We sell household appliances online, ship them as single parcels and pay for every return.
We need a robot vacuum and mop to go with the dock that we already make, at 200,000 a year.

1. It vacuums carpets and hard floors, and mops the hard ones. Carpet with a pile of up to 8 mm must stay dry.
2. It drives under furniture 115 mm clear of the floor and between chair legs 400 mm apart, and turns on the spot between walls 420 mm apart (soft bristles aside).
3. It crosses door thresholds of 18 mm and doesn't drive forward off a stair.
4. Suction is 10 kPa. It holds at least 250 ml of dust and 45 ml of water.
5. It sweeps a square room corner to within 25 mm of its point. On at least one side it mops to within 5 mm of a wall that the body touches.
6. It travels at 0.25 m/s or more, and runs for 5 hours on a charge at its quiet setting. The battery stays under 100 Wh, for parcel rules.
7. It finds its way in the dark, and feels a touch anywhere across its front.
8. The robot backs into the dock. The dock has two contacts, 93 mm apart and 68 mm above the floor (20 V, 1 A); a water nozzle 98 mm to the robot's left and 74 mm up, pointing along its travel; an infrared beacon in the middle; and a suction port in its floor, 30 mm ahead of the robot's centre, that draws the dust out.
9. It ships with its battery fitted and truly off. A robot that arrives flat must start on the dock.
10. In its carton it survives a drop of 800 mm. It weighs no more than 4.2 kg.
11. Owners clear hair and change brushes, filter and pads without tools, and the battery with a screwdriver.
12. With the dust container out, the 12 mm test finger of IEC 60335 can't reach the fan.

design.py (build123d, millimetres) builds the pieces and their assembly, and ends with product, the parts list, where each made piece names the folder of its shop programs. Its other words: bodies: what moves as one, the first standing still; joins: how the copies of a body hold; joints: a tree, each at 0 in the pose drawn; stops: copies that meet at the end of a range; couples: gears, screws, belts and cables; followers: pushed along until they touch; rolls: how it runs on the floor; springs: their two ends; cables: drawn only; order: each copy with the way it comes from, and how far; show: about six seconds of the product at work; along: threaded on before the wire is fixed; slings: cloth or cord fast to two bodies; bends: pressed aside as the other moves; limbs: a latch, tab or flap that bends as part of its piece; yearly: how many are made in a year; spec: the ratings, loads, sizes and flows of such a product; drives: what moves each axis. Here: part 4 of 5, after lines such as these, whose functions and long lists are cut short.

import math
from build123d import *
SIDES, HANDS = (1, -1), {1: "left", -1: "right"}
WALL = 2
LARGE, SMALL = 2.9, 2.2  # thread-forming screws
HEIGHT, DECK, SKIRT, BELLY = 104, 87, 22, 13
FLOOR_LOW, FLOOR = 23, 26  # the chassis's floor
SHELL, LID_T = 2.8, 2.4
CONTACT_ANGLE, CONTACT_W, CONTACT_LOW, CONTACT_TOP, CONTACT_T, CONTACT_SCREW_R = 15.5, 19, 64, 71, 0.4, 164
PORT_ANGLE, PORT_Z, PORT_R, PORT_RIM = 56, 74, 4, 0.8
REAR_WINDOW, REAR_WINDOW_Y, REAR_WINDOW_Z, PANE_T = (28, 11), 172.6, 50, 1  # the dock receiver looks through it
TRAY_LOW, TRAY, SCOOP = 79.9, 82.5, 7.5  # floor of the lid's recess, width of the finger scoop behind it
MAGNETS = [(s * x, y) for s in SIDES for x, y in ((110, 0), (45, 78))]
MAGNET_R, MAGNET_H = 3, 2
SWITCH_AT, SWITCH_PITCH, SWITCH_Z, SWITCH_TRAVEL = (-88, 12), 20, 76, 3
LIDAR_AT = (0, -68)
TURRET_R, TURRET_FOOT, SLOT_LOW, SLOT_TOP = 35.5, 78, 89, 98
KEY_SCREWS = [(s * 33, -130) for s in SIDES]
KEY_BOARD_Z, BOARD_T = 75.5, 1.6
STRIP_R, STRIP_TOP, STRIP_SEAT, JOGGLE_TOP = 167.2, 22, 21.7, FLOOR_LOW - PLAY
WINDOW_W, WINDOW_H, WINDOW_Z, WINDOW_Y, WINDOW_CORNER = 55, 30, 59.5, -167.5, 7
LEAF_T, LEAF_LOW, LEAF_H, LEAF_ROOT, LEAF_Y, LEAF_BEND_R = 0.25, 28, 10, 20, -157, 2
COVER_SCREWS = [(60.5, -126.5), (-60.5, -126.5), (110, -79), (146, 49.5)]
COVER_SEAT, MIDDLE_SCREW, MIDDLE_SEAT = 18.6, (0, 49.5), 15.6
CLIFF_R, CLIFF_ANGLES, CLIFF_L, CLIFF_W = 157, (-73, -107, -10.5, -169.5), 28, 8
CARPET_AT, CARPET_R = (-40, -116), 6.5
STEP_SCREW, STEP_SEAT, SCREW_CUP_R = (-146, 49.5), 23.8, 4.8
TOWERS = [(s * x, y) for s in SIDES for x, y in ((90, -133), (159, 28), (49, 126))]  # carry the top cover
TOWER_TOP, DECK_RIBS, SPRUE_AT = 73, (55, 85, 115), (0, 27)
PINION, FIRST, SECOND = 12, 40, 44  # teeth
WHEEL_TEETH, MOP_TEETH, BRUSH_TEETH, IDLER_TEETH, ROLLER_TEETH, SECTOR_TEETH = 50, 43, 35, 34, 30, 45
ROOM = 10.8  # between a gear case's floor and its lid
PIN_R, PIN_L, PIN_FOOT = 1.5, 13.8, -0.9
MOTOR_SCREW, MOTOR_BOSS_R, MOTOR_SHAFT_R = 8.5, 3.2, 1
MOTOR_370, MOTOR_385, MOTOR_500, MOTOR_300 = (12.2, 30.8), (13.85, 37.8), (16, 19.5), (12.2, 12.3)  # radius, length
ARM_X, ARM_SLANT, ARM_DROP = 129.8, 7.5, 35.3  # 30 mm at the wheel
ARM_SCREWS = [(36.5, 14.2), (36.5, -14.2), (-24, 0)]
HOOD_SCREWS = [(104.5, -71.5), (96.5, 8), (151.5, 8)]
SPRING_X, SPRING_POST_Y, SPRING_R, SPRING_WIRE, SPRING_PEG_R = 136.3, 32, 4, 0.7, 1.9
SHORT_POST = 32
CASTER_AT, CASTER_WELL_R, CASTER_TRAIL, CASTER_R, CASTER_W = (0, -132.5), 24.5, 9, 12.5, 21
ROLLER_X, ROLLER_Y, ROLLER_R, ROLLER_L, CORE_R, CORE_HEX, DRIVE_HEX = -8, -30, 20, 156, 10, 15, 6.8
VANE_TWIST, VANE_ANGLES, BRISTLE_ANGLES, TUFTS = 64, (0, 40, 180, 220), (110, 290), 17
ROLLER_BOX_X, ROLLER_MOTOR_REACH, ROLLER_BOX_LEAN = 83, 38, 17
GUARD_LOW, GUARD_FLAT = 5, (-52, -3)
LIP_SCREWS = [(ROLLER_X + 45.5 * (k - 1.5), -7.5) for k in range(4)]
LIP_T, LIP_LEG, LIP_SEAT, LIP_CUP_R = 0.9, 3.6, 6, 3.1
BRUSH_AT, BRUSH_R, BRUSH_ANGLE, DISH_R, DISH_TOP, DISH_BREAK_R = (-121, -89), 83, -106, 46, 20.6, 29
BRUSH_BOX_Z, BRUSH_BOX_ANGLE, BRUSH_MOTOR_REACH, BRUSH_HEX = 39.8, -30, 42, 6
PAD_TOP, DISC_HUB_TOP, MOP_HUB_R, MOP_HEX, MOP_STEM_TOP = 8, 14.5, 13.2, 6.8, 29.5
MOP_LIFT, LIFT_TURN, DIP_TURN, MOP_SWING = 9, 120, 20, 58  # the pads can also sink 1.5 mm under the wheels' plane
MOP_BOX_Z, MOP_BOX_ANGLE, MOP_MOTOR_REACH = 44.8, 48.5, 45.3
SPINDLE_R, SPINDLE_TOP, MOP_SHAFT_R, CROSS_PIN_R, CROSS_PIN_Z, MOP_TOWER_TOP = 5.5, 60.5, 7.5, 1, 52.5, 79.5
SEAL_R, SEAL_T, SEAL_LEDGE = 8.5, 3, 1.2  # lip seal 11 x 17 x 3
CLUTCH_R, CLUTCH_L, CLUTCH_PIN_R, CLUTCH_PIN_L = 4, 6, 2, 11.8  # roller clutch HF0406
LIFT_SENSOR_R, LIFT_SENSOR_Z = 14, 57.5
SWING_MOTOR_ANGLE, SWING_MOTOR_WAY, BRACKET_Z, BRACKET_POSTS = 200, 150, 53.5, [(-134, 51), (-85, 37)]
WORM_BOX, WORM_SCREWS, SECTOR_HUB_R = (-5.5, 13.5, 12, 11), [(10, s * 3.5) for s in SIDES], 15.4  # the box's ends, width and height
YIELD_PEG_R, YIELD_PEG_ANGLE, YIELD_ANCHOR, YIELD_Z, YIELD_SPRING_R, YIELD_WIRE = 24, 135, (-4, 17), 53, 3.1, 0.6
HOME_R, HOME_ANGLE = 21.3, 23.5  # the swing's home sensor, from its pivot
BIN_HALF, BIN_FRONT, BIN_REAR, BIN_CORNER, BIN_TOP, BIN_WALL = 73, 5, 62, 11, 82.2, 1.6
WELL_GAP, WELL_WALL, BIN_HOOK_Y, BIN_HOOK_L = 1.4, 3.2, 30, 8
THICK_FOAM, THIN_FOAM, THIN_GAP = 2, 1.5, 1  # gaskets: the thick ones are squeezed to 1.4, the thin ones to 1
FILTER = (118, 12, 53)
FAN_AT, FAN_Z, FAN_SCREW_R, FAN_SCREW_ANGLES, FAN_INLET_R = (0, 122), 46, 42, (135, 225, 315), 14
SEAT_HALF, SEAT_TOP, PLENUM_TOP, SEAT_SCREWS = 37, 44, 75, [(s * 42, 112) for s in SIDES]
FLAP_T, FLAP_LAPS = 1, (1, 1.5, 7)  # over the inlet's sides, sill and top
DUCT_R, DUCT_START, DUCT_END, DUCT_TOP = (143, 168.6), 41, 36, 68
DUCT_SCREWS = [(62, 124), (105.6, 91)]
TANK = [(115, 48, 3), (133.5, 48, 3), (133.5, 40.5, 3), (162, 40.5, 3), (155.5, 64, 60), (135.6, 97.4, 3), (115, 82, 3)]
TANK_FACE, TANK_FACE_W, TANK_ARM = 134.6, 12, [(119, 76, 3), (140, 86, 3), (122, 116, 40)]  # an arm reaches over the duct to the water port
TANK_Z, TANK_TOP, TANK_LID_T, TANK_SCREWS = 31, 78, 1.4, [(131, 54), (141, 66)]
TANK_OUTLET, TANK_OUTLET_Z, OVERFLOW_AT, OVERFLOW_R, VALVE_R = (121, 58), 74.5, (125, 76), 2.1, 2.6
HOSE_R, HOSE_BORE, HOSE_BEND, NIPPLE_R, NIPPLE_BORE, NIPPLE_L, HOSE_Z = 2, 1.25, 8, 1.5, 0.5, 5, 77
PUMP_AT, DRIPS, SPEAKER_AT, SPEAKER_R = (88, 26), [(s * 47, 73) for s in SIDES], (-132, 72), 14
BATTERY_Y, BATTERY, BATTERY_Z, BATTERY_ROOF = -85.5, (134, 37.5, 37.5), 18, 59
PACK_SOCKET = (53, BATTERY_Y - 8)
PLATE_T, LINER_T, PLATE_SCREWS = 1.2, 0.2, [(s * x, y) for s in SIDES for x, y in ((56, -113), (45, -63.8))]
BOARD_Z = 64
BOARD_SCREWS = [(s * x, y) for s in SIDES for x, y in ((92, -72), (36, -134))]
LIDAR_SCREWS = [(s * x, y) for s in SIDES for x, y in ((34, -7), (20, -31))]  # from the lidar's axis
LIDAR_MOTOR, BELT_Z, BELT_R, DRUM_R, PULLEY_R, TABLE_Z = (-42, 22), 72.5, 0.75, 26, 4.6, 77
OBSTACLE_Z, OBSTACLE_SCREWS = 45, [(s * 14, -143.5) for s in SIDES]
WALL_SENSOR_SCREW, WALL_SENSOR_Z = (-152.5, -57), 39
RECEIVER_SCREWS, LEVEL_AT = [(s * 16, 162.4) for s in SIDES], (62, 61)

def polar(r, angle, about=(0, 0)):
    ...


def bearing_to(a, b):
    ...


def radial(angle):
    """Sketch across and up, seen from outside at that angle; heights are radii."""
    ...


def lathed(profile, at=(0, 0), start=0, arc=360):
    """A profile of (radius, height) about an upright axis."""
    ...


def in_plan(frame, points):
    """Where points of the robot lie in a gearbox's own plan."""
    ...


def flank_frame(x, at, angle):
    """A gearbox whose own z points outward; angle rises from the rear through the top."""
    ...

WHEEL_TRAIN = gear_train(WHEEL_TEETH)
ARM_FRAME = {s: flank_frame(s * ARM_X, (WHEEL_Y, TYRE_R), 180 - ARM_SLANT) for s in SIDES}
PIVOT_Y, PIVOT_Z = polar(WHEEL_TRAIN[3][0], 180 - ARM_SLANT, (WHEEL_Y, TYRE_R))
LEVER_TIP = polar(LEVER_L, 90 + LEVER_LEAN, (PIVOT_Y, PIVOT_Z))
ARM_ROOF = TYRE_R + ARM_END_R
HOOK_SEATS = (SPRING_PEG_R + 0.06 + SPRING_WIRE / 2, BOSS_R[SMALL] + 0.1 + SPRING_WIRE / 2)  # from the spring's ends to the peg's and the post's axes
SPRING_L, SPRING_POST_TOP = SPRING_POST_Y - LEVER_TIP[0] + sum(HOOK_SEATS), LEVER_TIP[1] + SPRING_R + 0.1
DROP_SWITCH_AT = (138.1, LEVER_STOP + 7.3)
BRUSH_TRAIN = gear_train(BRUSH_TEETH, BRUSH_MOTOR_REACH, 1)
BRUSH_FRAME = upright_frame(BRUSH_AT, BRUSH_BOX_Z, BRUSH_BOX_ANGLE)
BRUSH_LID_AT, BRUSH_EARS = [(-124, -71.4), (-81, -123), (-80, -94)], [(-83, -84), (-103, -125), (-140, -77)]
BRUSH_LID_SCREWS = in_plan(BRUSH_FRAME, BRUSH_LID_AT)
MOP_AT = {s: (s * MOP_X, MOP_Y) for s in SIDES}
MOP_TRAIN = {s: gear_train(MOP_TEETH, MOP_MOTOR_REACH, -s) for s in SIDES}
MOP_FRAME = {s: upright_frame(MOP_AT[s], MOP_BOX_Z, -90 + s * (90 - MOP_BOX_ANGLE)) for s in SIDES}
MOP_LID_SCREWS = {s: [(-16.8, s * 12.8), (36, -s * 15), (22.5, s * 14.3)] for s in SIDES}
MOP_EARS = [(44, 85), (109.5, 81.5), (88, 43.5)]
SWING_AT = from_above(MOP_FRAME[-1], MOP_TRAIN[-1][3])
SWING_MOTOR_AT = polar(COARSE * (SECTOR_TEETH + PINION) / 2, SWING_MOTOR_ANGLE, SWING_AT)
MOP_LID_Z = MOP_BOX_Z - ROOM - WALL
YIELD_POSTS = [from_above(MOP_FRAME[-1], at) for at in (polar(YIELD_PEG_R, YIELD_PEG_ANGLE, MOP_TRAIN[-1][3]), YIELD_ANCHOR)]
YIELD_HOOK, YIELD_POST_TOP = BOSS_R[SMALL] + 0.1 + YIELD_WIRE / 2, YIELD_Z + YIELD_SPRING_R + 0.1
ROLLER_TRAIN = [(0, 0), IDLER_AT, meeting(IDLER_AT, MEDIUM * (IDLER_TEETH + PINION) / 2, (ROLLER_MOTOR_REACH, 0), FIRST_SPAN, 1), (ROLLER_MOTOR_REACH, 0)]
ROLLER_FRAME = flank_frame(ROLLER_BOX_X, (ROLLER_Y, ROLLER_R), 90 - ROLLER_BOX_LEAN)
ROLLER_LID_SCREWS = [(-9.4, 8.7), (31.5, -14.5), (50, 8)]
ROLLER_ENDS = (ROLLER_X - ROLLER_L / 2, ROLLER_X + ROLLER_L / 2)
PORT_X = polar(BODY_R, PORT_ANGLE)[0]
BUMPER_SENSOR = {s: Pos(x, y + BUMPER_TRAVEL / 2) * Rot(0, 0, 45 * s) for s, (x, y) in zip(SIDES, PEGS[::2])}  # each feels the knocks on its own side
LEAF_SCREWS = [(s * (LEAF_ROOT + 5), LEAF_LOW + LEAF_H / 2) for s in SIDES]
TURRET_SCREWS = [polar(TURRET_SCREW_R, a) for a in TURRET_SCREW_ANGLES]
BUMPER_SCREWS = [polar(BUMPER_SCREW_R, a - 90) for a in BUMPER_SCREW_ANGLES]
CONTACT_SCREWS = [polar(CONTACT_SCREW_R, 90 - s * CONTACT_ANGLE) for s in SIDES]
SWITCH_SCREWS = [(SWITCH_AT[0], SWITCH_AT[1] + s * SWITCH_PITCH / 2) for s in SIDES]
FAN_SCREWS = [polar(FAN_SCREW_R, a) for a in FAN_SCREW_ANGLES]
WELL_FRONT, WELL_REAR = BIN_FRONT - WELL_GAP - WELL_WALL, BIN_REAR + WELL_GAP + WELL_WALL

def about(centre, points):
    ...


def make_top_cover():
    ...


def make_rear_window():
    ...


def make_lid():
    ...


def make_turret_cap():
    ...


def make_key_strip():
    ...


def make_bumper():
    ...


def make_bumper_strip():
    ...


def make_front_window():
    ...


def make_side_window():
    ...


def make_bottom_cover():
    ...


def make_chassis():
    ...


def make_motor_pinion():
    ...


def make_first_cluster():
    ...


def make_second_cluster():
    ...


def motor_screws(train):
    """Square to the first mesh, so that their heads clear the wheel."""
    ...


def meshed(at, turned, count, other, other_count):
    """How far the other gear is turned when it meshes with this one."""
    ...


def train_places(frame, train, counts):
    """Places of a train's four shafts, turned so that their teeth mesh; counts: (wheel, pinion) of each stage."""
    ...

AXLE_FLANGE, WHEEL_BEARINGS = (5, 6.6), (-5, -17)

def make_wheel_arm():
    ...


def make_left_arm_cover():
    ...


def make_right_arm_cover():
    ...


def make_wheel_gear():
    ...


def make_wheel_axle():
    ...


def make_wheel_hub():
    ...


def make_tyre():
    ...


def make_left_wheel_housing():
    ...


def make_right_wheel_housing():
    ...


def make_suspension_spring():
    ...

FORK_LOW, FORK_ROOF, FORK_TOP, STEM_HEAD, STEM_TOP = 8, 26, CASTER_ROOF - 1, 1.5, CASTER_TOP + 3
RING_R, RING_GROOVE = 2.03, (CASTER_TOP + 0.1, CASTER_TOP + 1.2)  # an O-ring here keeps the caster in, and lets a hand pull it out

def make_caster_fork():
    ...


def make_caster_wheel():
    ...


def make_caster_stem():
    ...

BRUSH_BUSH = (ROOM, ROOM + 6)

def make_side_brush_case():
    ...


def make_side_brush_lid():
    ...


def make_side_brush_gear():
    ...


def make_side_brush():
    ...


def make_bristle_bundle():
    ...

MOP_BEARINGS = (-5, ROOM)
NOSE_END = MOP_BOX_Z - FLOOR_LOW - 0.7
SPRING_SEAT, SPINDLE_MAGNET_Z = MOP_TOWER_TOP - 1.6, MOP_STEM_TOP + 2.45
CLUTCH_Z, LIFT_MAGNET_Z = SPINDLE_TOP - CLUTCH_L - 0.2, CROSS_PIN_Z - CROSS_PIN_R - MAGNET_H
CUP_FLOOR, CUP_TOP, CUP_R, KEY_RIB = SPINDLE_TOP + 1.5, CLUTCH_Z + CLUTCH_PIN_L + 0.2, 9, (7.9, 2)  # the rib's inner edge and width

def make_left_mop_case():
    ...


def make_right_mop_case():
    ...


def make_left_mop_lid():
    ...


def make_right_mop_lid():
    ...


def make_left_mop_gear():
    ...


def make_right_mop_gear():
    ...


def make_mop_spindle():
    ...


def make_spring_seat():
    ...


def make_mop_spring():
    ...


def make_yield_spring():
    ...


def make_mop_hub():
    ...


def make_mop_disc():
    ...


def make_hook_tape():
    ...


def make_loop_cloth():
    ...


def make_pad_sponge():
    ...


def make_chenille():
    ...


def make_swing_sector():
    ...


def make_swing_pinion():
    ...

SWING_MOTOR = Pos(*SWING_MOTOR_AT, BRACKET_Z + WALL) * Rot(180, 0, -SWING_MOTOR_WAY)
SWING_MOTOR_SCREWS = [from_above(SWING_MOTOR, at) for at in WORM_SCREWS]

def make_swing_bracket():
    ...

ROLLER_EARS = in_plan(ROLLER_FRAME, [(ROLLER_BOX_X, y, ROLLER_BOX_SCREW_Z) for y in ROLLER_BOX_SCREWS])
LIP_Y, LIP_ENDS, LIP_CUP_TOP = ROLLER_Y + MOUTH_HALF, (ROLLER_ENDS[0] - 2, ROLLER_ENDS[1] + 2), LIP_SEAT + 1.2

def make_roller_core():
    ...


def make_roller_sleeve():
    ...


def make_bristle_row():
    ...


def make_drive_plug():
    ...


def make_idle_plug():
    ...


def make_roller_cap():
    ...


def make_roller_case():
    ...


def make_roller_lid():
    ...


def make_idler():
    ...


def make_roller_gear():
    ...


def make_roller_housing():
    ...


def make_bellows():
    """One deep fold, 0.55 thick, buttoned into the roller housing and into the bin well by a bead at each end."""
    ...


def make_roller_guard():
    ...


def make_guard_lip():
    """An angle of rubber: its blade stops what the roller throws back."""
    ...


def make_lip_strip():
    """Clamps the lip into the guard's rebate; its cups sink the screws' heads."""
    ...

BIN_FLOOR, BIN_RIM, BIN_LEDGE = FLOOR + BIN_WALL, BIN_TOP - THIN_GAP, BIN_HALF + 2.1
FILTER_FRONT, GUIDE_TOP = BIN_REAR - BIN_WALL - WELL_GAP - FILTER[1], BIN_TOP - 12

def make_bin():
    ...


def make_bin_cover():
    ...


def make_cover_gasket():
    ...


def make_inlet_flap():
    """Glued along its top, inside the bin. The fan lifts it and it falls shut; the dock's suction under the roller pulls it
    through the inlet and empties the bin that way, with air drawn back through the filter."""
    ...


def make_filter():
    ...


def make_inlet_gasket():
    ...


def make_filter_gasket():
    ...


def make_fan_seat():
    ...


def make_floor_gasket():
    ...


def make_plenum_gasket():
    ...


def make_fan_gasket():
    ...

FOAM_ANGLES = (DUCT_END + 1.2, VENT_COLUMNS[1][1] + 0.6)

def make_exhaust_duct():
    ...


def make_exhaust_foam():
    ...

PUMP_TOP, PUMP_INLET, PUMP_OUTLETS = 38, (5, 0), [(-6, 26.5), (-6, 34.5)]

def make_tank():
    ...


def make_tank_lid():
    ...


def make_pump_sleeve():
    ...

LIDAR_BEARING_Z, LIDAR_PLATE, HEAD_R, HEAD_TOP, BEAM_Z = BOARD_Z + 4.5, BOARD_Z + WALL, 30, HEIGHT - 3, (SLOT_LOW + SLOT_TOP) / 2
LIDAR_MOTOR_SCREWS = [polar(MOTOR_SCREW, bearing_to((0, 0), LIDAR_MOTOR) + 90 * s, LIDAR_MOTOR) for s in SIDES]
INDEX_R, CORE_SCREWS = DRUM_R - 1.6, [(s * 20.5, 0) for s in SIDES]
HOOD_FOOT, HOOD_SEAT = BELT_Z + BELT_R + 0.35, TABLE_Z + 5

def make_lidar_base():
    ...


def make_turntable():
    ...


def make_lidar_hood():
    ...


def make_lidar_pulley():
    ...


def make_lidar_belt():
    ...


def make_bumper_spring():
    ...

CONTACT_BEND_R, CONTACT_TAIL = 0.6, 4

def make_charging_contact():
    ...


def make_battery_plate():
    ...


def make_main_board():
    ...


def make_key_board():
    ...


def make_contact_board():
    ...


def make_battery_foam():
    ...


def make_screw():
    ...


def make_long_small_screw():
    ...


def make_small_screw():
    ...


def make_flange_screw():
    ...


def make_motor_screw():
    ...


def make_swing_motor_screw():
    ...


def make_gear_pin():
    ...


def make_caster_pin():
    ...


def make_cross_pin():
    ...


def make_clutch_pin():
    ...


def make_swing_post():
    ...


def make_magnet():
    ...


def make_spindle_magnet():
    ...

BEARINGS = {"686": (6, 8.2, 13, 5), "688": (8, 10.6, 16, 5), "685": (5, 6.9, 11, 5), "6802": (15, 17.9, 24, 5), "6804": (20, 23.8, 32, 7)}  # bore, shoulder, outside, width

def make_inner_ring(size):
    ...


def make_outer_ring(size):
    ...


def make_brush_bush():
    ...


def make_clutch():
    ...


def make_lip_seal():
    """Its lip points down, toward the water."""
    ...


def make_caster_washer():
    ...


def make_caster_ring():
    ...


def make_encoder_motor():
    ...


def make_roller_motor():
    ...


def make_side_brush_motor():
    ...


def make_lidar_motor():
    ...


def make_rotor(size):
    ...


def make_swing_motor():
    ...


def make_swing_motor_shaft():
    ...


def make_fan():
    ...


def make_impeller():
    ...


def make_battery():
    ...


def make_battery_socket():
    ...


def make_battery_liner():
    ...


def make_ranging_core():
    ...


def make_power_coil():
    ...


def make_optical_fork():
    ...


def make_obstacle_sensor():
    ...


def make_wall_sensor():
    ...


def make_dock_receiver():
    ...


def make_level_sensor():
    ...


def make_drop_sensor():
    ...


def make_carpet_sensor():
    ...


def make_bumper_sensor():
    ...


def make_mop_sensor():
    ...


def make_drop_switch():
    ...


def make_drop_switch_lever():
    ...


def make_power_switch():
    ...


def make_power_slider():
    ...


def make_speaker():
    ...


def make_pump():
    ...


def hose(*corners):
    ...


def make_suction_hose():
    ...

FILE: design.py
def drip_hose(outlet, *corners):
    x, z = PUMP_AT[0] + outlet[0], FLOOR + outlet[1]
    return hose((x, PUMP_AT[1] + 9.5, z), (x, 56, z), (x - 17, DRIPS[0][1], z), *corners, (*corners[-1][:2], FLOOR + 0.5))


def make_left_drip_hose():
    return drip_hose(PUMP_OUTLETS[0], (*DRIPS[0], FLOOR + PUMP_OUTLETS[0][1]))


def make_right_drip_hose():
    return drip_hose(PUMP_OUTLETS[1], (*DRIPS[0], HOSE_Z), (*DRIPS[1], HOSE_Z))


def make_fill_valve():
    inside, neck = -BIN_WALL - 0.05, VALVE_R + 0.15
    with BuildPart() as valve:
        add(lathed([(0.8, -7), (1.5, -7), (2.4, -3), (neck + 0.5, inside - 0.5), (neck + 0.5, inside), (neck, inside), (neck, 0), (PORT_R - 0.1, 0), (PORT_R - 0.1, 1.4), (3, 1.4), (0.8, -2)]))
    return valve.part


# Where the copies sit

FLIP = Rot(180, 0, 0)
REDUCTION = [(SECOND, PINION), (FIRST, PINION)]
GEARBOXES = {  # frame, plan, and the teeth of each stage from the output back to the motor
    "left wheel": (ARM_FRAME[1], WHEEL_TRAIN, [(WHEEL_TEETH, PINION), *REDUCTION]),
    "right wheel": (ARM_FRAME[-1], WHEEL_TRAIN, [(WHEEL_TEETH, PINION), *REDUCTION]),
    "left mop": (MOP_FRAME[1], MOP_TRAIN[1], [(MOP_TEETH, PINION), *REDUCTION]),
    "right mop": (MOP_FRAME[-1], MOP_TRAIN[-1], [(MOP_TEETH, PINION), *REDUCTION]),
    "side brush": (BRUSH_FRAME, BRUSH_TRAIN, [(BRUSH_TEETH, PINION), *REDUCTION]),
    "roller": (ROLLER_FRAME, ROLLER_TRAIN, [(ROLLER_TEETH, IDLER_TEETH), (IDLER_TEETH, PINION), (FIRST, PINION)]),
}
SHAFTS = {name: train_places(*box) for name, box in GEARBOXES.items()}
MOTOR_AT = {name: frame * Pos(*train[3], -WALL) * Rot(0, 0, bearing_to(train[3], train[2]) + 90) for name, (frame, train, _) in GEARBOXES.items()}
LID_SCREWS = dict(zip(GEARBOXES, (ARM_SCREWS, ARM_SCREWS, MOP_LID_SCREWS[1], MOP_LID_SCREWS[-1], BRUSH_LID_SCREWS, ROLLER_LID_SCREWS)))

LIDAR = Pos(*LIDAR_AT)
LIDAR_MOTOR_AT = LIDAR * Pos(*LIDAR_MOTOR, BOARD_Z) * Rot(0, 0, bearing_to((0, 0), LIDAR_MOTOR) + 90)
CASTER = Pos(*CASTER_AT)
CASTER_AXLE = CASTER * Pos(0, CASTER_TRAIL, CASTER_R) * Rot(0, 90, 0)
ROLLER = Pos(ROLLER_X, 0, 0) * flank_frame(0, (ROLLER_Y, ROLLER_R), 90 - ROLLER_BOX_LEAN)
ROLLER_ENDS_AT = {1: ROLLER * Pos(0, 0, ROLLER_L / 2), -1: ROLLER * Pos(0, 0, -ROLLER_L / 2) * FLIP}
ROLLER_CAP = Pos(ROLLER_ENDS[0], ROLLER_Y, ROLLER_R) * Rot(0, -90, 0)
BRUSH = Pos(*BRUSH_AT) * Rot(0, 0, BRUSH_ANGLE)
DISC = {s: Pos(*MOP_AT[s]) * Rot(0, 0, -90 + s * (90 - MOP_BOX_ANGLE)) for s in SIDES}
SECTOR = MOP_FRAME[-1] * Pos(*MOP_TRAIN[-1][3])
SWING_PINION_AT = in_plan(MOP_FRAME[-1], [SWING_MOTOR_AT])[0]
SWING_PINION = MOP_FRAME[-1] * Pos(*SWING_PINION_AT) * Rot(0, 0, meshed(MOP_TRAIN[-1][3], 0, SECTOR_TEETH, SWING_PINION_AT, PINION))
YIELD_ENDS = [(*polar(YIELD_HOOK, bearing_to(other, post), post), YIELD_Z) for post, other in (YIELD_POSTS, YIELD_POSTS[::-1])]
YIELD_SPRING = Pos(*YIELD_ENDS[0]) * radial(bearing_to(*YIELD_POSTS)).location
HOME_SENSOR = Pos(*polar(HOME_R, HOME_ANGLE, SWING_AT), FLOOR) * Rot(0, 0, HOME_ANGLE)
LEVEL_SENSOR = Pos(TANK[0][0], LEVEL_AT[0], TANK_TOP) * Rot(0, -0.5, 0) * Pos(0, 0, LEVEL_AT[1] - TANK_TOP)
FAN = Pos(*FAN_AT, FAN_Z)
DROP_SWITCH = {s: Plane(origin=(s * DROP_SWITCH_AT[0], DROP_SWITCH_AT[1], ARM_ROOF + WALL + 2.9), x_dir=(s, 0, 0), z_dir=(0, 0, s)).location for s in SIDES}
LEAF = {s: Plane(origin=(s * LEAF_ROOT, LEAF_Y, LEAF_LOW + LEAF_H / 2), x_dir=(s, 0, 0), z_dir=(0, -1, 0)).location for s in SIDES}
CONTACT = {s: Rot(0, 0, 90 - s * CONTACT_ANGLE) * Pos(CONTACT_SCREW_R - CONTACT_TAIL, 0, CONTACT_TOP) * FLIP for s in SIDES}
BIN_FACE = {1: Pos(0, BIN_FRONT, FLOOR) * Rot(90.5, 0, 0) * Pos(0, -FLOOR), -1: Pos(0, BIN_REAR, FLOOR) * Rot(0, 0, 180) * Rot(90.5, 0, 0) * Pos(0, -FLOOR)}
FLAP = BIN_FACE[1] * Pos(0, 0, -BIN_WALL - FLAP_T)
FOAM = radial(sum(FOAM_ANGLES) / 2).location * Pos(0, (FLOOR + DUCT_TOP - WALL) / 2, DUCT_R[1] - WALL - 11.2)
SPRING_ENDS = {s: [(s * SPRING_X, y, LEVER_TIP[1]) for y in (LEVER_TIP[0] - HOOK_SEATS[0], SPRING_POST_Y + HOOK_SEATS[1])] for s in SIDES}


def downward(places, z):
    """Screws that go in from above, their heads bearing at z."""
    return [Pos(x, y, z) for x, y in places]


def upward(places, z):
    return [Pos(x, y, z) * FLIP for x, y in places]


if __name__ == "__main__":
    screw, small_screw, motor_screw, flange_screw = make_screw(), make_small_screw(), make_motor_screw(), make_flange_screw()
    encoder_motor, fork = make_encoder_motor(), make_optical_fork()
    pinion, first, second, gear_pin, magnet = make_motor_pinion(), make_first_cluster(), make_second_cluster(), make_gear_pin(), make_magnet()
    inner, outer = ({size: make(size) for size in BEARINGS} for make in (make_inner_ring, make_outer_ring))
    rotors = {size: make_rotor(size) for size in (MOTOR_370, MOTOR_385, MOTOR_500, MOTOR_300)}
    arms, mops, discs_at = ARM_FRAME.values(), MOP_FRAME.values(), DISC.values()

    def copies(piece, places):
        return [place * piece for place in places]

    assembly = Compound(children=[
        Pos() * make_chassis(),  # Chassis-1
        Pos() * make_top_cover(),  # Top cover-1
        Pos() * make_bottom_cover(),  # Bottom cover-1
        Pos() * make_lid(),  # Lid-1
        LIDAR * make_turret_cap(),  # Turret cap-1
        Pos() * make_key_strip(),  # Key strip-1
        *copies(magnet, downward(MAGNETS, DECK - LID_T - MAGNET_H)),  # Lid magnet
        *copies(magnet, downward(MAGNETS, TRAY - MAGNET_H)),  # Cover magnet
        *copies(make_charging_contact(), CONTACT.values()),  # Charging contact
        Pos(0, REAR_WINDOW_Y + PANE_T) * Rot(90, 0, 0) * make_rear_window(),  # Rear window-1
        Pos(*SWITCH_AT, SWITCH_Z) * make_power_switch(),  # Power switch-1
        Pos(SWITCH_AT[0], SWITCH_AT[1] - SWITCH_TRAVEL / 2, SWITCH_Z) * make_power_slider(),  # Power slider-1
        *copies(screw, upward(TOWERS, TOWER_TOP - WALL)),  # Top cover screw
        *copies(screw, upward(COVER_SCREWS, COVER_SEAT) + upward([STEP_SCREW], STEP_SEAT) + upward([MIDDLE_SCREW], MIDDLE_SEAT)),  # Bottom cover screw
        *copies(small_screw, upward(about(LIDAR_AT, TURRET_SCREWS), TURRET_FOOT) + upward(KEY_SCREWS, KEY_BOARD_Z)),  # Deck screw
        *copies(small_screw, upward(CONTACT_SCREWS, CONTACT_TOP - CONTACT_T) + upward(SWITCH_SCREWS, SWITCH_Z - 1.5)),  # Deck screw
        Pos() * make_bumper(),  # Bumper-1
        Pos() * make_bumper_strip(),  # Bumper strip-1
        Pos(0, WINDOW_Y + SHELL) * make_front_window(),  # Front window-1
        Pos() * make_side_window(),  # Side window-1
        *copies(small_screw, upward(BUMPER_SCREWS, STRIP_SEAT)),  # Bumper screw
        *copies(make_bumper_spring(), LEAF.values()),  # Bumper spring
        *copies(small_screw, [Pos(x, LEAF_Y - LEAF_T, z) * Rot(90, 0, 0) for x, z in LEAF_SCREWS]),  # Leaf screw
        *copies(make_bumper_sensor(), BUMPER_SENSOR.values()),  # Bumper sensor
        *copies(pinion, [shafts[3] for shafts in SHAFTS.values()]),  # Motor pinion
        *copies(first, [shafts[2] for shafts in SHAFTS.values()]),  # First cluster
        *copies(second, [shafts[1] for name, shafts in SHAFTS.items() if name != "roller"]),  # Second cluster
        *copies(gear_pin, [place * Pos(0, 0, PIN_FOOT) for shafts in SHAFTS.values() for place in shafts[1:3]]),  # Gear pin
        *copies(motor_screw, [frame * Pos(*at) for frame, train, _ in GEARBOXES.values() for at in motor_screws(train)]),  # Motor screw
        *copies(small_screw, [GEARBOXES[name][0] * Pos(*at, ROOM + WALL) for name, places in LID_SCREWS.items() for at in places]),  # Gear case screw
        *copies(make_wheel_arm(), arms),  # Wheel arm
        ARM_FRAME[1] * make_left_arm_cover(),  # Left arm cover-1
        ARM_FRAME[-1] * make_right_arm_cover(),  # Right arm cover-1
        *copies(encoder_motor, [MOTOR_AT[f"{hand} wheel"] for hand in HANDS.values()]),  # Wheel motor
        *copies(rotors[MOTOR_370], [MOTOR_AT[f"{hand} wheel"] for hand in HANDS.values()]),  # Wheel rotor
        *copies(make_wheel_gear(), arms),  # Wheel gear
        *copies(make_wheel_axle(), arms),  # Wheel axle
        *copies(make_wheel_hub(), arms),  # Wheel hub
        *copies(make_tyre(), arms),  # Tyre
        *copies(inner["686"], [arm * Pos(0, 0, z) for arm in arms for z in WHEEL_BEARINGS]),  # Wheel bearing inner ring
        *copies(outer["686"], [arm * Pos(0, 0, z) for arm in arms for z in WHEEL_BEARINGS]),  # Wheel bearing outer ring
        Pos() * make_left_wheel_housing(),  # Left wheel housing-1
        Pos() * make_right_wheel_housing(),  # Right wheel housing-1
        *copies(screw, downward([(s * x, y) for s in SIDES for x, y in HOOD_SCREWS], SHORT_POST + WALL)),  # Wheel housing screw
        *copies(make_suspension_spring(), [Pos(*ends[0]) * Rot(-90, 0, 90) for ends in SPRING_ENDS.values()]),  # Suspension spring
        *copies(flange_screw, downward([(s * SPRING_X, SPRING_POST_Y) for s in SIDES], SPRING_POST_TOP)),  # Spring post screw
        *copies(make_drop_switch(), DROP_SWITCH.values()),  # Wheel switch
        *copies(make_drop_switch_lever(), DROP_SWITCH.values()),  # Wheel switch lever
        CASTER * make_caster_fork(),  # Caster fork-1
        CASTER * make_caster_stem(),  # Caster stem-1
        CASTER * Pos(0, 0, FORK_TOP) * make_caster_washer(),  # Caster washer-1
        CASTER * Pos(0, 0, RING_GROOVE[0] + 0.4) * make_caster_ring(),  # Caster O-ring-1
        CASTER_AXLE * make_caster_wheel(),  # Caster wheel-1
        CASTER_AXLE * Pos(0, 0, -14) * make_caster_pin(),  # Caster pin-1
        Pos() * make_roller_housing(),  # Roller housing-1
        Pos() * make_bellows(),  # Bellows-1
        Pos() * make_roller_guard(),  # Roller guard-1
        Pos(0, LIP_Y, GUARD_LOW) * make_guard_lip(),  # Guard lip-1
        Pos() * make_lip_strip(),  # Lip strip-1
        *copies(small_screw, upward(LIP_SCREWS, LIP_SEAT)),  # Lip screw
        ROLLER_FRAME * make_roller_case(),  # Roller gear case-1
        ROLLER_FRAME * make_roller_lid(),  # Roller gear lid-1
        *copies(small_screw, [ROLLER_FRAME * Pos(*at) for at in ROLLER_EARS]),  # Roller case screw
        MOTOR_AT["roller"] * make_roller_motor(),  # Roller motor-1
        MOTOR_AT["roller"] * rotors[MOTOR_385],  # Roller rotor-1
        SHAFTS["roller"][1] * make_idler(),  # Idler-1
        ROLLER_FRAME * make_roller_gear(),  # Roller gear-1
        ROLLER_FRAME * inner["688"],  # Drive bearing inner ring-1
        ROLLER_FRAME * outer["688"],  # Drive bearing outer ring-1
        ROLLER * make_roller_core(),  # Roller core-1
        ROLLER * make_roller_sleeve(),  # Roller sleeve-1
        *copies(make_bristle_row(), [ROLLER * Rot(0, 0, a) for a in BRISTLE_ANGLES]),  # Bristle row
        ROLLER_ENDS_AT[1] * make_drive_plug(),  # Drive plug-1
        ROLLER_ENDS_AT[-1] * make_idle_plug(),  # Idle plug-1
        ROLLER_CAP * make_roller_cap(),  # Roller cap-1
        ROLLER_CAP * Pos(0, 0, 2) * inner["685"],  # Idle bearing inner ring-1
        ROLLER_CAP * Pos(0, 0, 2) * outer["685"],  # Idle bearing outer ring-1
        BRUSH_FRAME * make_side_brush_case(),  # Side brush case-1
        BRUSH_FRAME * make_side_brush_lid(),  # Side brush lid-1
        BRUSH_FRAME * make_side_brush_gear(),  # Side brush gear-1
        BRUSH_FRAME * Pos(0, 0, BRUSH_BUSH[0]) * make_brush_bush(),  # Side brush bush-1
        MOTOR_AT["side brush"] * make_side_brush_motor(),  # Side brush motor-1
        MOTOR_AT["side brush"] * rotors[MOTOR_500],  # Side brush rotor-1

        *copies(screw, downward(BRUSH_EARS, BRUSH_BOX_Z + WALL)),  # Side brush screw
        BRUSH * make_side_brush(),  # Side brush-1
        *copies(make_bristle_bundle(), [BRUSH * Rot(0, 0, a) for a in (0, 120, 240)]),  # Bristle bundle
        MOP_FRAME[1] * make_left_mop_case(),  # Left mop case-1
        MOP_FRAME[-1] * make_right_mop_case(),  # Right mop case-1
        MOP_FRAME[1] * make_left_mop_lid(),  # Left mop lid-1
        MOP_FRAME[-1] * make_right_mop_lid(),  # Right mop lid-1
        MOP_FRAME[1] * make_left_mop_gear(),  # Left mop gear-1
        MOP_FRAME[-1] * make_right_mop_gear(),  # Right mop gear-1
        *copies(encoder_motor, [MOTOR_AT[f"{hand} mop"] for hand in HANDS.values()]),  # Mop motor
        *copies(rotors[MOTOR_370], [MOTOR_AT[f"{hand} mop"] for hand in HANDS.values()]),  # Mop rotor
        *copies(inner["6802"], [mop * Pos(0, 0, z) for mop in mops for z in MOP_BEARINGS]),  # Mop bearing inner ring
        *copies(outer["6802"], [mop * Pos(0, 0, z) for mop in mops for z in MOP_BEARINGS]),  # Mop bearing outer ring
        *copies(make_lip_seal(), downward(MOP_AT.values(), MOP_BOX_Z - NOSE_END + SEAL_LEDGE)),  # Spindle seal
        *copies(make_mop_sensor(), [mop * Pos(-LIFT_SENSOR_R, 0, MOP_BOX_Z - LIFT_SENSOR_Z) * FLIP for mop in mops]),  # Lift sensor
        *copies(make_mop_spindle(), discs_at),  # Mop spindle
        *copies(make_cross_pin(), [at * Pos(-7, 0, CROSS_PIN_Z) * Rot(0, 90, 0) for at in discs_at]),  # Cross pin
        *copies(make_spindle_magnet(), downward(MOP_AT.values(), SPINDLE_MAGNET_Z)),  # Spindle magnet
        *copies(magnet, downward(MOP_AT.values(), LIFT_MAGNET_Z)),  # Lift magnet
        *copies(make_clutch(), downward(MOP_AT.values(), CLUTCH_Z)),  # Lift clutch
        *copies(make_clutch_pin(), downward(MOP_AT.values(), CUP_TOP - CLUTCH_PIN_L)),  # Clutch pin
        *copies(make_spring_seat(), discs_at),  # Spring seat
        *copies(make_mop_spring(), downward(MOP_AT.values(), CUP_FLOOR)),  # Mop spring
        *copies(make_mop_hub(), discs_at),  # Mop hub
        *copies(screw, downward(MOP_AT.values(), MOP_STEM_TOP)),  # Mop hub screw
        *copies(make_mop_disc(), discs_at),  # Mop disc
        *copies(make_hook_tape(), discs_at),  # Hook tape
        *copies(make_loop_cloth(), discs_at),  # Loop cloth
        *copies(make_pad_sponge(), downward(MOP_AT.values(), PAD_TOP - 3.2)),  # Pad sponge
        *copies(make_chenille(), discs_at),  # Chenille pad
        *copies(screw, downward(MOP_EARS, MOP_BOX_Z + WALL)),  # Mop case screw
        Pos(*SWING_AT, MOP_LID_Z - 7.5) * make_swing_post(),  # Swing post-1
        SECTOR * make_swing_sector(),  # Swing sector-1
        SWING_PINION * make_swing_pinion(),  # Swing pinion-1
        Pos() * make_swing_bracket(),  # Swing bracket-1
        SWING_MOTOR * make_swing_motor(),  # Swing motor-1
        SWING_PINION * Pos(0, 0, MOP_BOX_Z - BRACKET_Z - WALL) * make_swing_motor_shaft(),  # Swing motor shaft-1
        *copies(make_swing_motor_screw(), upward(SWING_MOTOR_SCREWS, BRACKET_Z)),  # Swing motor screw
        *copies(screw, downward(BRACKET_POSTS, BRACKET_Z + WALL)),  # Bracket screw
        YIELD_SPRING * make_yield_spring(),  # Yield spring-1
        *copies(flange_screw, downward(YIELD_POSTS, YIELD_POST_TOP)),  # Spring post screw
        HOME_SENSOR * fork,  # Swing sensor-1
        Pos() * make_bin(),  # Bin-1
        Pos() * make_bin_cover(),  # Bin cover-1
        Pos(0, 0, BIN_TOP - THIN_FOAM) * make_cover_gasket(),  # Cover gasket-1
        FLAP * make_inlet_flap(),  # Inlet flap-1
        BIN_FACE[1] * make_inlet_gasket(),  # Inlet gasket-1
        *copies(make_filter_gasket(), [BIN_FACE[-1] * Pos(0, 0, z) for z in (0, -BIN_WALL - THICK_FOAM)]),  # Filter gasket
        Pos(0, FILTER_FRONT, BIN_FLOOR + 0.1) * Rot(-0.5, 0, 0) * Pos(0, FILTER[1] / 2, FILTER[2] / 2) * make_filter(),  # Filter-1
        Pos(0, WELL_REAR, FLOOR) * Rot(0, 0, 180) * Rot(89.5, 0, 0) * Pos(0, -FLOOR) * make_plenum_gasket(),  # Plenum gasket-1
        Pos(0, 0, FLOOR) * make_floor_gasket(),  # Floor gasket-1
        Pos() * make_fan_seat(),  # Fan seat-1
        Pos(*FAN_AT, FAN_Z - WELL_GAP) * make_fan_gasket(),  # Fan gasket-1
        FAN * make_fan(),  # Suction fan-1
        FAN * make_impeller(),  # Impeller-1
        *copies(screw, downward(about(FAN_AT, FAN_SCREWS), FAN_Z + WALL)),  # Fan screw
        Pos() * make_exhaust_duct(),  # Exhaust duct-1
        FOAM * make_exhaust_foam(),  # Exhaust foam-1
        *copies(screw, downward(SEAT_SCREWS + DUCT_SCREWS, SHORT_POST + WALL)),  # Duct screw
        Pos() * make_tank(),  # Water tank-1
        Pos() * make_tank_lid(),  # Tank lid-1
        Pos(PORT_X, TANK_FACE, PORT_Z) * Rot(-90, 0, 0) * make_fill_valve(),  # Fill valve-1
        LEVEL_SENSOR * make_level_sensor(),  # Level sensor-1
        *copies(screw, upward(TANK_SCREWS, FLOOR_LOW)),  # Tank screw
        Pos(*PUMP_AT, FLOOR) * make_pump(),  # Water pump-1
        Pos(*PUMP_AT, FLOOR) * make_pump_sleeve(),  # Pump sleeve-1
        Pos() * make_suction_hose(),  # Suction hose-1
        Pos() * make_left_drip_hose(),  # Left drip hose-1
        Pos() * make_right_drip_hose(),  # Right drip hose-1
        LIDAR * make_lidar_base(),  # Lidar base-1
        LIDAR * make_turntable(),  # Lidar turntable-1
        LIDAR * make_lidar_hood(),  # Lidar hood-1
        LIDAR * make_ranging_core(),  # Lidar ranging core-1
        *copies(make_long_small_screw(), downward(about(LIDAR_AT, CORE_SCREWS), HOOD_SEAT)),  # Lidar hood screw
        LIDAR * make_power_coil(),  # Lidar power coil-1
        LIDAR * Pos(0, INDEX_R, LIDAR_PLATE) * Rot(0, 0, 90) * fork,  # Lidar speed sensor-1
        LIDAR * Pos(0, 0, LIDAR_BEARING_Z) * inner["6804"],  # Lidar bearing inner ring-1
        LIDAR * Pos(0, 0, LIDAR_BEARING_Z) * outer["6804"],  # Lidar bearing outer ring-1
        LIDAR_MOTOR_AT * make_lidar_motor(),  # Lidar motor-1
        LIDAR_MOTOR_AT * rotors[MOTOR_300],  # Lidar rotor-1
        *copies(motor_screw, downward(about(LIDAR_AT, LIDAR_MOTOR_SCREWS), LIDAR_PLATE)),  # Lidar motor screw
        LIDAR * Pos(*LIDAR_MOTOR, BELT_Z) * make_lidar_pulley(),  # Lidar pulley-1
        LIDAR * Pos(0, 0, BELT_Z) * make_lidar_belt(),  # Lidar belt-1
        *copies(small_screw, downward(about(LIDAR_AT, LIDAR_SCREWS), LIDAR_PLATE)),  # Lidar screw
        Pos(0, 0, BOARD_Z) * make_main_board(),  # Main board-1
        *copies(screw, downward(BOARD_SCREWS, BOARD_Z + BOARD_T)),  # Board screw
        Pos(0, 0, KEY_BOARD_Z) * make_key_board(),  # Key board-1
        Pos(0, 0, CONTACT_TOP) * make_contact_board(),  # Contact board-1
        Pos(0, BATTERY_Y, BATTERY_Z + LINER_T) * make_battery(),  # Battery-1
        Pos(*PACK_SOCKET) * make_battery_socket(),  # Battery socket-1
        Pos(0, BATTERY_Y, BATTERY_Z) * make_battery_liner(),  # Battery liner-1
        Pos(0, 0, BATTERY_Z - PLATE_T) * make_battery_plate(),  # Battery plate-1
        *copies(small_screw, upward(PLATE_SCREWS, BATTERY_Z - PLATE_T)),  # Battery plate screw
        Pos(0, BATTERY_Y, BATTERY_ROOF - WALL - 2) * make_battery_foam(),  # Battery foam-1
        Pos() * make_obstacle_sensor(),  # Obstacle sensor-1
        Pos() * make_wall_sensor(),  # Wall sensor-1
        *copies(screw, downward(OBSTACLE_SCREWS, OBSTACLE_Z + WALL) + downward([WALL_SENSOR_SCREW], WALL_SENSOR_Z + WALL)),  # Sensor screw
        Pos() * make_dock_receiver(),  # Dock receiver-1
        *copies(small_screw, downward(RECEIVER_SCREWS, SEAT_TOP + 1.6)),  # Receiver screw
        *copies(make_drop_sensor(), [Rot(0, 0, a) for a in CLIFF_ANGLES]),  # Drop sensor
        Pos(*CARPET_AT) * make_carpet_sensor(),  # Carpet sensor-1
        Pos(*SPEAKER_AT, FLOOR) * make_speaker(),  # Speaker-1
    ])


# The product

WHITE, BLACK, GREY, BLUE, NATURAL = "#f5f5f6 plastic", "#29292b plastic", "#5b5c5f plastic", "#1f5fd6 plastic", "#ece8dc plastic"
UP, DOWN, ACROSS = [0, 0, 1], [0, 0, -1], [1, 0, 0]


def made(material, finish, *names, **more):
    return {name: {"folder": name.lower().replace(" ", "_"), "material": material, "finish": finish, **more} for name in names}


def bought(what, *names, **more):
    return {name: {"bought": what, **more} for name in names}


def unit(what, name, material, finish, grams, **more):
    return bought(what, name, material=material, finish=finish, grams=grams, **more)


def motor(what, name, rotor_name, grams, rotor_grams, screws=(2.5, 0.45, [(s * MOTOR_SCREW, 0) for s in SIDES], 3)):
    d, pitch, places, deep = screws
    threads = [{"male": False, "d": d, "pitch": pitch, "from": [*at, 0], "to": [*at, -deep]} for at in places]
    return {**unit(what, name, "steel", "zinc steel", grams - rotor_grams, threads=threads), **unit(what, rotor_name, "steel", "steel", rotor_grams)}


def named(piece, *numbers):
    return [f"{piece}-{n}" for n in numbers]


def one(*pieces, n=1):
    return [f"{piece}-{n}" for piece in pieces]


def nth(piece, n, each):
    """The copies that go with the nth of several like modules."""
    return named(piece, *range(each * (n - 1) + 1, each * n + 1))


def point(place):
    return [round(v, 3) for v in place.position]


def way_of(place, sign=1):
    return [round(sign * v, 6) for v in place.z_axis.direction]


def hinge(name, on, at, axis, **more):
    return {"name": name, "type": "hinge", "on": on, "moves": name, "at": list(at), "axis": axis, **more}


def put(what, way=UP, travel=100, **more):
    return {"put": [what] if isinstance(what, str) else what, "from": list(way), "travel": travel, **more}


def group(name, first, *steps):
    return {"group": name, "steps": [{"put": [first] if isinstance(first, str) else first}, *steps]}


def rings(bearing, n=1):
    return one(f"{bearing} bearing inner ring", f"{bearing} bearing outer ring", n=n)


pieces = {
    **made("ABS", WHITE, "Top cover", "Lid", "Turret cap", "Bumper", "Bumper strip"),
    **made("ABS", BLACK, "Chassis", "Bottom cover", "Left wheel housing", "Right wheel housing", "Wheel hub", "Roller housing", "Roller guard", "Lip strip", "Roller core"),
    **made("PA6-GF30", BLACK, "Roller gear case", "Roller gear lid", "Side brush case", "Side brush lid"),
    **made("ABS", BLACK, "Fan seat", "Exhaust duct", "Lidar turntable", "Lidar hood"),
    **made("PBT-GF30", BLACK, "Lidar base"),  # it doesn't creep or crack under the motor's locked screws
    **made("ABS", BLUE, "Mop disc"),
    **made("PA6-GF30", BLACK, "Wheel arm", "Left arm cover", "Right arm cover", "Left mop case", "Right mop case", "Left mop lid", "Right mop lid", "Swing bracket"),
    **made("PA6", NATURAL, "Motor pinion", "Second cluster", "Idler", "Swing pinion", "Mop spindle"),
    **made("PA6", BLACK, "Caster fork"),
    **made("acetal (POM)", NATURAL, "First cluster", "Wheel gear", "Left mop gear", "Right mop gear", "Roller gear", "Swing sector", "Spring seat"),
    **made("acetal (POM)", GREY, "Caster wheel", "Roller cap"),
    **made("ABS", GREY, "Drive plug", "Idle plug"),
    **made("ABS", "#9a9b9d plastic", "Mop hub"),
    **made("acetal (POM)", BLUE, "Side brush gear"),
    **made("PC", "#050506 plastic", "Front window", "Side window", "Rear window"),  # clear to infrared
    **made("PC", "clear", "Bin", "Bin cover"),
    **made("ABS", NATURAL, "Water tank", "Tank lid"),
    **made("TPE", "#444547 plastic", "Tyre", "Side brush"),
    **made("silicone", "#b4b4b6 plastic", "Key strip"),
    **made("TPE", BLUE, "Roller sleeve"),
    **made("rubber EPDM", "black rubber", "Guard lip", "Inlet flap", "Pump sleeve"),
    **made("silicone", "black rubber", "Bellows"),
    **made("foam", "#3a3a3c plastic", "Inlet gasket", "Filter gasket", "Cover gasket", "Plenum gasket", "Floor gasket", "Fan gasket", "Exhaust foam", "Battery foam"),
    **made("foam", "#dcdcdc plastic", "Pad sponge"),
    **made("stainless spring steel 301", "stainless steel", "Bumper spring", flexible=True),
    **made("spring steel", "zinc steel", "Suspension spring", "Yield spring"),
    **made("stainless steel 304", "stainless steel", "Mop spring", "Wheel axle", "Caster stem"),
    **made("brass C260", "nickel", "Charging contact"),
    **made("brass C360", "brass", "Lidar pulley"),
    **made("FR4", "green", "Main board", "Key board", "Contact board"),
    **made("galvanised steel DX51D", "zinc steel", "Battery plate"),
    **bought("TAPPING 2.9x9.5", "Top cover screw", "Wheel housing screw", "Side brush screw", "Mop hub screw", "Mop case screw", "Bracket screw", "Fan screw", "Duct screw"),
    **bought("TAPPING 2.9x9.5", "Tank screw", "Board screw", "Sensor screw"),
    **bought("TAPPING 2.9x9.5", "Bottom cover screw", finish="blackened steel"),
    **bought("TAPPING 2.2x9.5", "Lidar hood screw"),
    **bought("TAPPING 2.2x6.5", "Deck screw", "Leaf screw", "Gear case screw", "Lidar screw", "Roller case screw", "Battery plate screw", "Receiver screw"),
    **bought("TAPPING 2.2x6.5", "Bumper screw", "Lip screw", finish="blackened steel"),
    **unit("washer-head thread-forming screw 2.2 x 6.5", "Spring post screw", "steel", "zinc steel", 0.5, threads=[{"male": True, "d": SMALL, "pitch": -0.8, "from": [0, 0, 0], "to": [0, 0, -6.5]}]),
    **bought("ISO7045 M2.5x5 with nylon thread lock patch", "Motor screw", "Lidar motor screw"),
    **bought("ISO7045 M1.6x4 with nylon thread lock patch", "Swing motor screw"),
    **unit("needle roller 3 x 13.8, DIN 5402, hardened and ground", "Gear pin", "bearing steel 100Cr6", "steel", 0.76),
    **unit("needle roller 4 x 11.8, DIN 5402, hardened and ground", "Clutch pin", "bearing steel 100Cr6", "steel", 1.15),
    **unit("one-way roller clutch HF0406, 4 x 8 x 6, 0.34 N m, knurled cup", "Lift clutch", "steel", "steel", 1),  # the right one goes in the other way up
    **unit("springless shaft seal 11 x 17 x 3, greased lip", "Spindle seal", "rubber NBR", "black rubber", 0.7),
    **unit("knurled steel pin 3 x 28", "Caster pin", "steel", "zinc steel", 1.5),
    **unit("centre-grooved steel pin 2 x 14, ISO 8742", "Cross pin", "steel", "steel", 0.3),
    **unit("knurled steel pin 5 x 12", "Swing post", "steel", "steel", 1.8),
    **bought("MAGNET 6x2", "Lid magnet", "Cover magnet", "Lift magnet"),
    **bought("MAGNET 6x5", "Spindle magnet"),  # north pole up, and the lift magnet's north pole down, so that their fields add at the lift sensor
    **bought("NYLON M5", "Caster washer"),
    **bought("ORING 4x0.8", "Caster O-ring"),
    **{f"{name} bearing {part} ring": {"bought": f"BEARING {size}"} for name, size in zip(("Wheel", "Drive", "Idle", "Mop", "Lidar"), BEARINGS) for part in ("inner", "outer")},
    **unit("sintered bronze bush 8 x 10 x 6", "Side brush bush", "bronze", "bronze", 1.2),
    **motor("brushed DC motor 370, 14.4 V, 4200 rpm, 7 mNm, knurled 2 mm shaft, with Hall encoder and suppression capacitors", "Wheel motor", "Wheel rotor", 58, 16),
    **motor("brushed DC motor 370, 14.4 V, 7900 rpm, 6 mNm, knurled 2 mm shaft, with Hall encoder and suppression capacitors", "Mop motor", "Mop rotor", 56, 16),
    **motor("brushed DC motor 385, 14.4 V, 10000 rpm, 12 mNm, knurled 2 mm shaft, with suppression capacitors", "Roller motor", "Roller rotor", 80, 24),
    **motor("brushed DC motor 500, 14.4 V, 7100 rpm, 2 mNm, knurled 2 mm shaft, with suppression capacitors", "Side brush motor", "Side brush rotor", 45, 13),
    **motor("brushed DC motor 300, 5 V, 1700 rpm, 1 mNm, with suppression capacitors", "Lidar motor", "Lidar rotor", 22, 3),
    **motor("worm gear motor N20, self-locking, 14.4 V, 200:1, 75 rpm, 0.06 N m, with Hall encoder and suppression capacitors", "Swing motor", "Swing motor shaft", 18, 0.5, (1.6, 0.35, WORM_SCREWS, 2.5)),
    **unit("brushless fan motor 14.4 V 40 W, 42000 rpm, 10 kPa, with scroll, impeller, driver and tacho", "Suction fan", "PBT-GF30", BLACK, 135),
    **unit("brushless fan motor 14.4 V 40 W, 42000 rpm, 10 kPa, with scroll, impeller, driver and tacho", "Impeller", "PBT-GF30", NATURAL, 35),
    **unit("lithium-ion battery 14.4 V 5.2 Ah, 8 cells 18650, with protection board, thermistor and contact pads", "Battery", "PVC", "#2d6fb5 plastic", 400),
    **unit("spring-loaded battery connector, 5 poles, 6 A each", "Battery socket", "PBT", BLACK, 1.8),
    **unit("self-adhesive insulating tape 36 x 0.2", "Battery liner", "PET", "#d9b23a plastic", 1.2),
    **unit("laser ranging core with its power coil and optical link, 5 V", "Lidar ranging core", "PC", BLACK, 22),
    **unit("power coil with optical data receiver, 5 V", "Lidar power coil", "ferrite", "copper", 6),
    **unit("slotted optical switch, encoder of the lidar", "Lidar speed sensor", "PC", BLACK, 0.2),
    **unit("round drive belt 1.5 mm, endless, 195 long", "Lidar belt", "rubber NBR", "black rubber", 0.4),
    **unit("line laser obstacle sensor with infrared dock receivers, 5 V", "Obstacle sensor", "PC", "#050506 plastic", 20),
    **unit("twin infrared dock receiver, 38 kHz, 3.3 V", "Dock receiver", "PC", "#050506 plastic", 2.5),
    **unit("self-adhesive capacitive level sensor, 3.3 V", "Level sensor", "ABS", BLACK, 1.2),
    **unit("infrared wall sensor, 3.3 V", "Wall sensor", "PC", "#050506 plastic", 4),
    **unit("infrared drop sensor, 3.3 V", "Drop sensor", "PC", "#111113 plastic", 2.5),
    **unit("ultrasonic carpet sensor 13 mm, 3.3 V", "Carpet sensor", "ABS", "#050506 plastic", 3),
    **unit("slotted optical switch, 8 mm gap, 3.3 V", "Bumper sensor", "PC", BLACK, 1),
    **unit("slotted optical switch, 2.4 mm gap, 3.3 V", "Swing sensor", "PC", BLACK, 0.2),
    **unit("Hall switch 1.5 mT, 3.3 V", "Lift sensor", "PBT", BLACK, 0.4),
    **unit("subminiature microswitch with lever, 13 x 6, 3 A", "Wheel switch", "PBT", BLACK, 0.6),
    **unit("subminiature microswitch with lever, 13 x 6, 3 A", "Wheel switch lever", "stainless steel 301", "stainless steel", 0.1, flexible=True),
    **unit("slide switch with detent, 24 V 6 A", "Power switch", "PBT", BLACK, 2),
    **unit("slide switch with detent, 24 V 6 A", "Power slider", "PBT", "#c0281e plastic", 0.3),
    **unit("flat voice speaker 28 mm, 8 ohm, 1 W", "Speaker", "steel", "zinc steel", 6),
    **unit("diaphragm water pump 5 V 1 W, with two outlets", "Water pump", "PP", NATURAL, 28),
    **bought("silicone hose 2.5 x 4", "Suction hose", "Left drip hose", "Right drip hose", material="silicone", finish="#e4e6e3 plastic", tube=2 * HOSE_R, flexible=True),
    **unit("grommet check valve for the dock's water nozzle", "Fill valve", "silicone", WHITE, 1),
    **unit("pleated E11 filter 118 x 53 x 12, with mesh pre-filter", "Filter", "PP", "#f0f0ea plastic", 22),
    **unit("nylon bristle bundle", "Bristle bundle", "PA6", "#303032 plastic", 0.5, flexible=True),
    **unit("nylon strip brush", "Bristle row", "PA6", "#77787b plastic", 4, flexible=True),
    **unit("die-cut hook-and-loop fastener, the hook side self-adhesive", "Hook tape", "fabric", WHITE, 2),
    **unit("die-cut hook-and-loop fastener, the hook side self-adhesive", "Loop cloth", "fabric", WHITE, 3),
    **unit("chenille microfibre cloth", "Chenille pad", "fabric", "#dededf plastic", 16),
}

bodies, joints, couples, drives, joins, steps = {"frame": one("Chassis")}, [], [], [], [], {}


def gearbox(name, carrier, case, lid, gear, motor_copy, rotor_copy, rating, shaft_steps):
    """Bodies, joints, meshes, joins and the order of one gearbox; shaft_steps put in its output shaft and bearings."""
    n, (frame, _, counts), shafts = list(GEARBOXES).index(name) + 1, GEARBOXES[name], SHAFTS[name]
    gears = [gear, "Idler-1" if name == "roller" else f"Second cluster-{n}", f"First cluster-{n}", f"Motor pinion-{n}"]
    axes, out = [name, f"{name} second shaft", f"{name} first shaft", f"{name} rotor"], way_of(frame)
    bodies.setdefault(carrier, []).extend([case, lid, motor_copy, *nth("Gear pin", n, 2), *nth("Motor screw", n, 2), *nth("Gear case screw", n, 3)])
    for axis, copy, place in zip(axes, gears, shafts):
        bodies.setdefault(axis, []).append(copy)
        joints.append(hinge(axis, carrier, point(place), out))
    bodies[axes[3]].append(rotor_copy)
    couples.extend({"follows": axes[k + 1], "drive": axes[k], "ratio": -wheel / small, "between": [gears[k + 1], gears[k]]} for k, (wheel, small) in enumerate(counts))
    rated, peak, rpm = rating
    drives.append({"joint": name, "by": [motor_copy, rotor_copy], "rated": rated, "peak": peak, "speed": 6 * rpm})
    joins.extend([[gears[3], rotor_copy, "press"], *([pin, case, "press"] for pin in nth("Gear pin", n, 2))])
    early, late = shaft_steps
    return [put([motor_copy, rotor_copy], way_of(frame, -1)), put(nth("Motor screw", n, 2), out), put(gears[3], out), put(nth("Gear pin", n, 2), out),
            put(gears[2], out), *early, put(gears[1], out), *late, put(lid, out), put(nth("Gear case screw", n, 3), out)]


for n, (s, hand) in enumerate(HANDS.items(), 1):
    Hand, arm, wheel, out, inward = hand.title(), f"{hand} suspension", f"{hand} wheel", [s, 0, 0], [-s, 0, 0]
    near, far = 2 * n - 1, 2 * n
    bodies[arm] = named("Wheel bearing outer ring", near, far)
    bodies[wheel] = one("Wheel axle", "Wheel hub", "Tyre", n=n) + named("Wheel bearing inner ring", near, far)
    joints.append(hinge(arm, "frame", (s * ARM_X, PIVOT_Y, PIVOT_Z), [-1, 0, 0], range=[0, ARM_DROP], lifted=True))
    joins += [[*one("Wheel axle", "Wheel hub", n=n), "press"], [*one("Wheel axle", "Wheel gear", n=n), "press"], [*one("Tyre", "Wheel hub", n=n), "overmould"], [f"Wheel switch-{n}", f"{Hand} wheel housing-1", "glue"]]
    joins += [[f"Wheel bearing {part} ring-{k}", f"{holder}-{n}", "press"] for k in (near, far) for part, holder in (("outer", "Wheel arm"), ("inner", "Wheel axle"))]
    tyre = group(f"{hand} tyre", f"Wheel hub-{n}", {"put": [f"Tyre-{n}"], "in_place": "poured"})  # the tyre is injected over the hub
    # A tube through the empty second seat backs the first bearing's inner ring while the axle goes in. The second bearing is then
    # pressed on by both rings at once, and the hub after it; the case is still open, for an anvil under the axle's head.
    axle = [put(f"Wheel gear-{n}", out), put(f"Wheel axle-{n}", out), put(rings("Wheel", far), inward), tyre, put(f"@{hand} tyre", inward)]
    steps[wheel] = group(wheel, f"Wheel arm-{n}", put(rings("Wheel", near), out),
                         *gearbox(wheel, arm, f"Wheel arm-{n}", f"{Hand} arm cover-1", *one("Wheel gear", "Wheel motor", "Wheel rotor", n=n), (0.27, 0.7, 82), (axle, [])))

    mop, lift, carrier, case, lid, gear = f"{hand} mop", f"{hand} mop lift", "frame" if s > 0 else "mop yield", *one(f"{Hand} mop case", f"{Hand} mop lid", f"{Hand} mop gear")
    bodies.setdefault(carrier, []).extend(named("Mop bearing outer ring", near, far) + one("Spindle seal", "Lift sensor", n=n))
    bodies[mop] = named("Mop bearing inner ring", near, far)
    bodies[lift] = one("Mop spindle", "Cross pin", "Spindle magnet", "Lift magnet", "Lift clutch", "Mop hub", "Mop hub screw", "Mop disc", "Hook tape", "Loop cloth", "Pad sponge", "Chenille pad", n=n)
    bodies[f"{mop} seat"] = one("Spring seat", "Clutch pin", "Mop spring", n=n)
    if s < 0:  # the worm holds the sector; a wall pushes the mop back from it, against the yield spring
        joints += [hinge("mop swing", "frame", (*SWING_AT, BRACKET_Z), UP, range=[0, MOP_SWING]),
                   hinge("mop yield", "mop swing", (*SWING_AT, MOP_BOX_Z + WALL), UP, range=[-MOP_SWING, 0], after={"mop swing": MOP_SWING})]
    spindle = group(f"{mop} spindle", f"Mop spindle-{n}", put(f"Spindle magnet-{n}", DOWN), put(f"Lift magnet-{n}"), put(f"Cross pin-{n}", [*polar(1, -90 + s * (90 - MOP_BOX_ANGLE)), 0]), put(f"Lift clutch-{n}"))
    shaft, cup = group(f"{mop} shaft", gear, spindle, put(f"@{mop} spindle")), group(f"{mop} seat", f"Spring seat-{n}", put(f"Clutch pin-{n}", DOWN))
    lower = group(f"{mop} lid", lid, put(f"Spindle seal-{n}"), put(rings("Mop", far)))
    order = gearbox(mop, carrier, case, lid, gear, *one("Mop motor", "Mop rotor", n=n), (0.2, 0.5, 180), ([shaft, put(f"@{mop} shaft", DOWN)], [lower]))
    steps[mop] = group(mop, case, put(f"Mop spring-{n}", DOWN), cup, put(f"@{mop} seat", DOWN), put(rings("Mop", near), DOWN), put(f"Lift sensor-{n}"), *order[:-2], put(f"@{mop} lid", DOWN), order[-1])
    steps[lift] = group(f"{mop} disc", f"Mop disc-{n}", put(f"Mop hub-{n}", DOWN), put(f"Mop hub screw-{n}"), put(one("Hook tape", "Loop cloth", n=n), DOWN), put(f"Pad sponge-{n}", DOWN), put(f"Chenille pad-{n}", DOWN))
    joints.append({"name": lift, "type": "screw", "on": mop, "moves": lift, "at": [*MOP_AT[s], CROSS_PIN_Z], "axis": UP, "pitch": s * MOP_LIFT * 360 / LIFT_TURN, "range": sorted([-s * DIP_TURN, s * LIFT_TURN]),
                   "lifted": True, "holds_by": "load"})  # the floor carries the pad; its pin may leave the ramp and is then driven by the lower stop
    joints.append({"name": f"{mop} seat", "type": "slide", "on": carrier, "moves": f"{mop} seat", "at": [*MOP_AT[s], CUP_TOP], "axis": UP, "range": [-MOP_LIFT * DIP_TURN / LIFT_TURN, MOP_LIFT]})
    joins += [[*one(a, b, n=n), how] for a, b, how in (("Cross pin", "Mop spindle", "press"), ("Spindle magnet", "Mop spindle", "glue"), ("Lift magnet", "Cross pin", "magnet"), ("Mop hub screw", "Spindle magnet", "magnet"), ("Mop disc", "Mop hub", "weld"),
                                                        ("Lift clutch", "Mop spindle", "press"), ("Clutch pin", "Spring seat", "press"),
                                                        ("Hook tape", "Mop disc", "glue"), ("Loop cloth", "Pad sponge", "sew"), ("Pad sponge", "Chenille pad", "sew"))]
    joins += [[f"Mop bearing outer ring-{near}", case, "press"], [f"Mop bearing outer ring-{far}", lid, "press"], *([ring_copy, gear, "press"] for ring_copy in bodies[mop][:2]), [f"Spindle seal-{n}", lid, "press"], [f"Lift sensor-{n}", case, "glue"]]

bodies["mop swing"] = one("Swing sector", "Yield spring") + one("Spring post screw", n=3)
bodies["mop yield"] += one("Spring post screw", n=4)
bodies["swing pinion"] = one("Swing pinion", "Swing motor shaft")
bodies["side brush"] = one("Side brush") + named("Bristle bundle", 1, 2, 3)
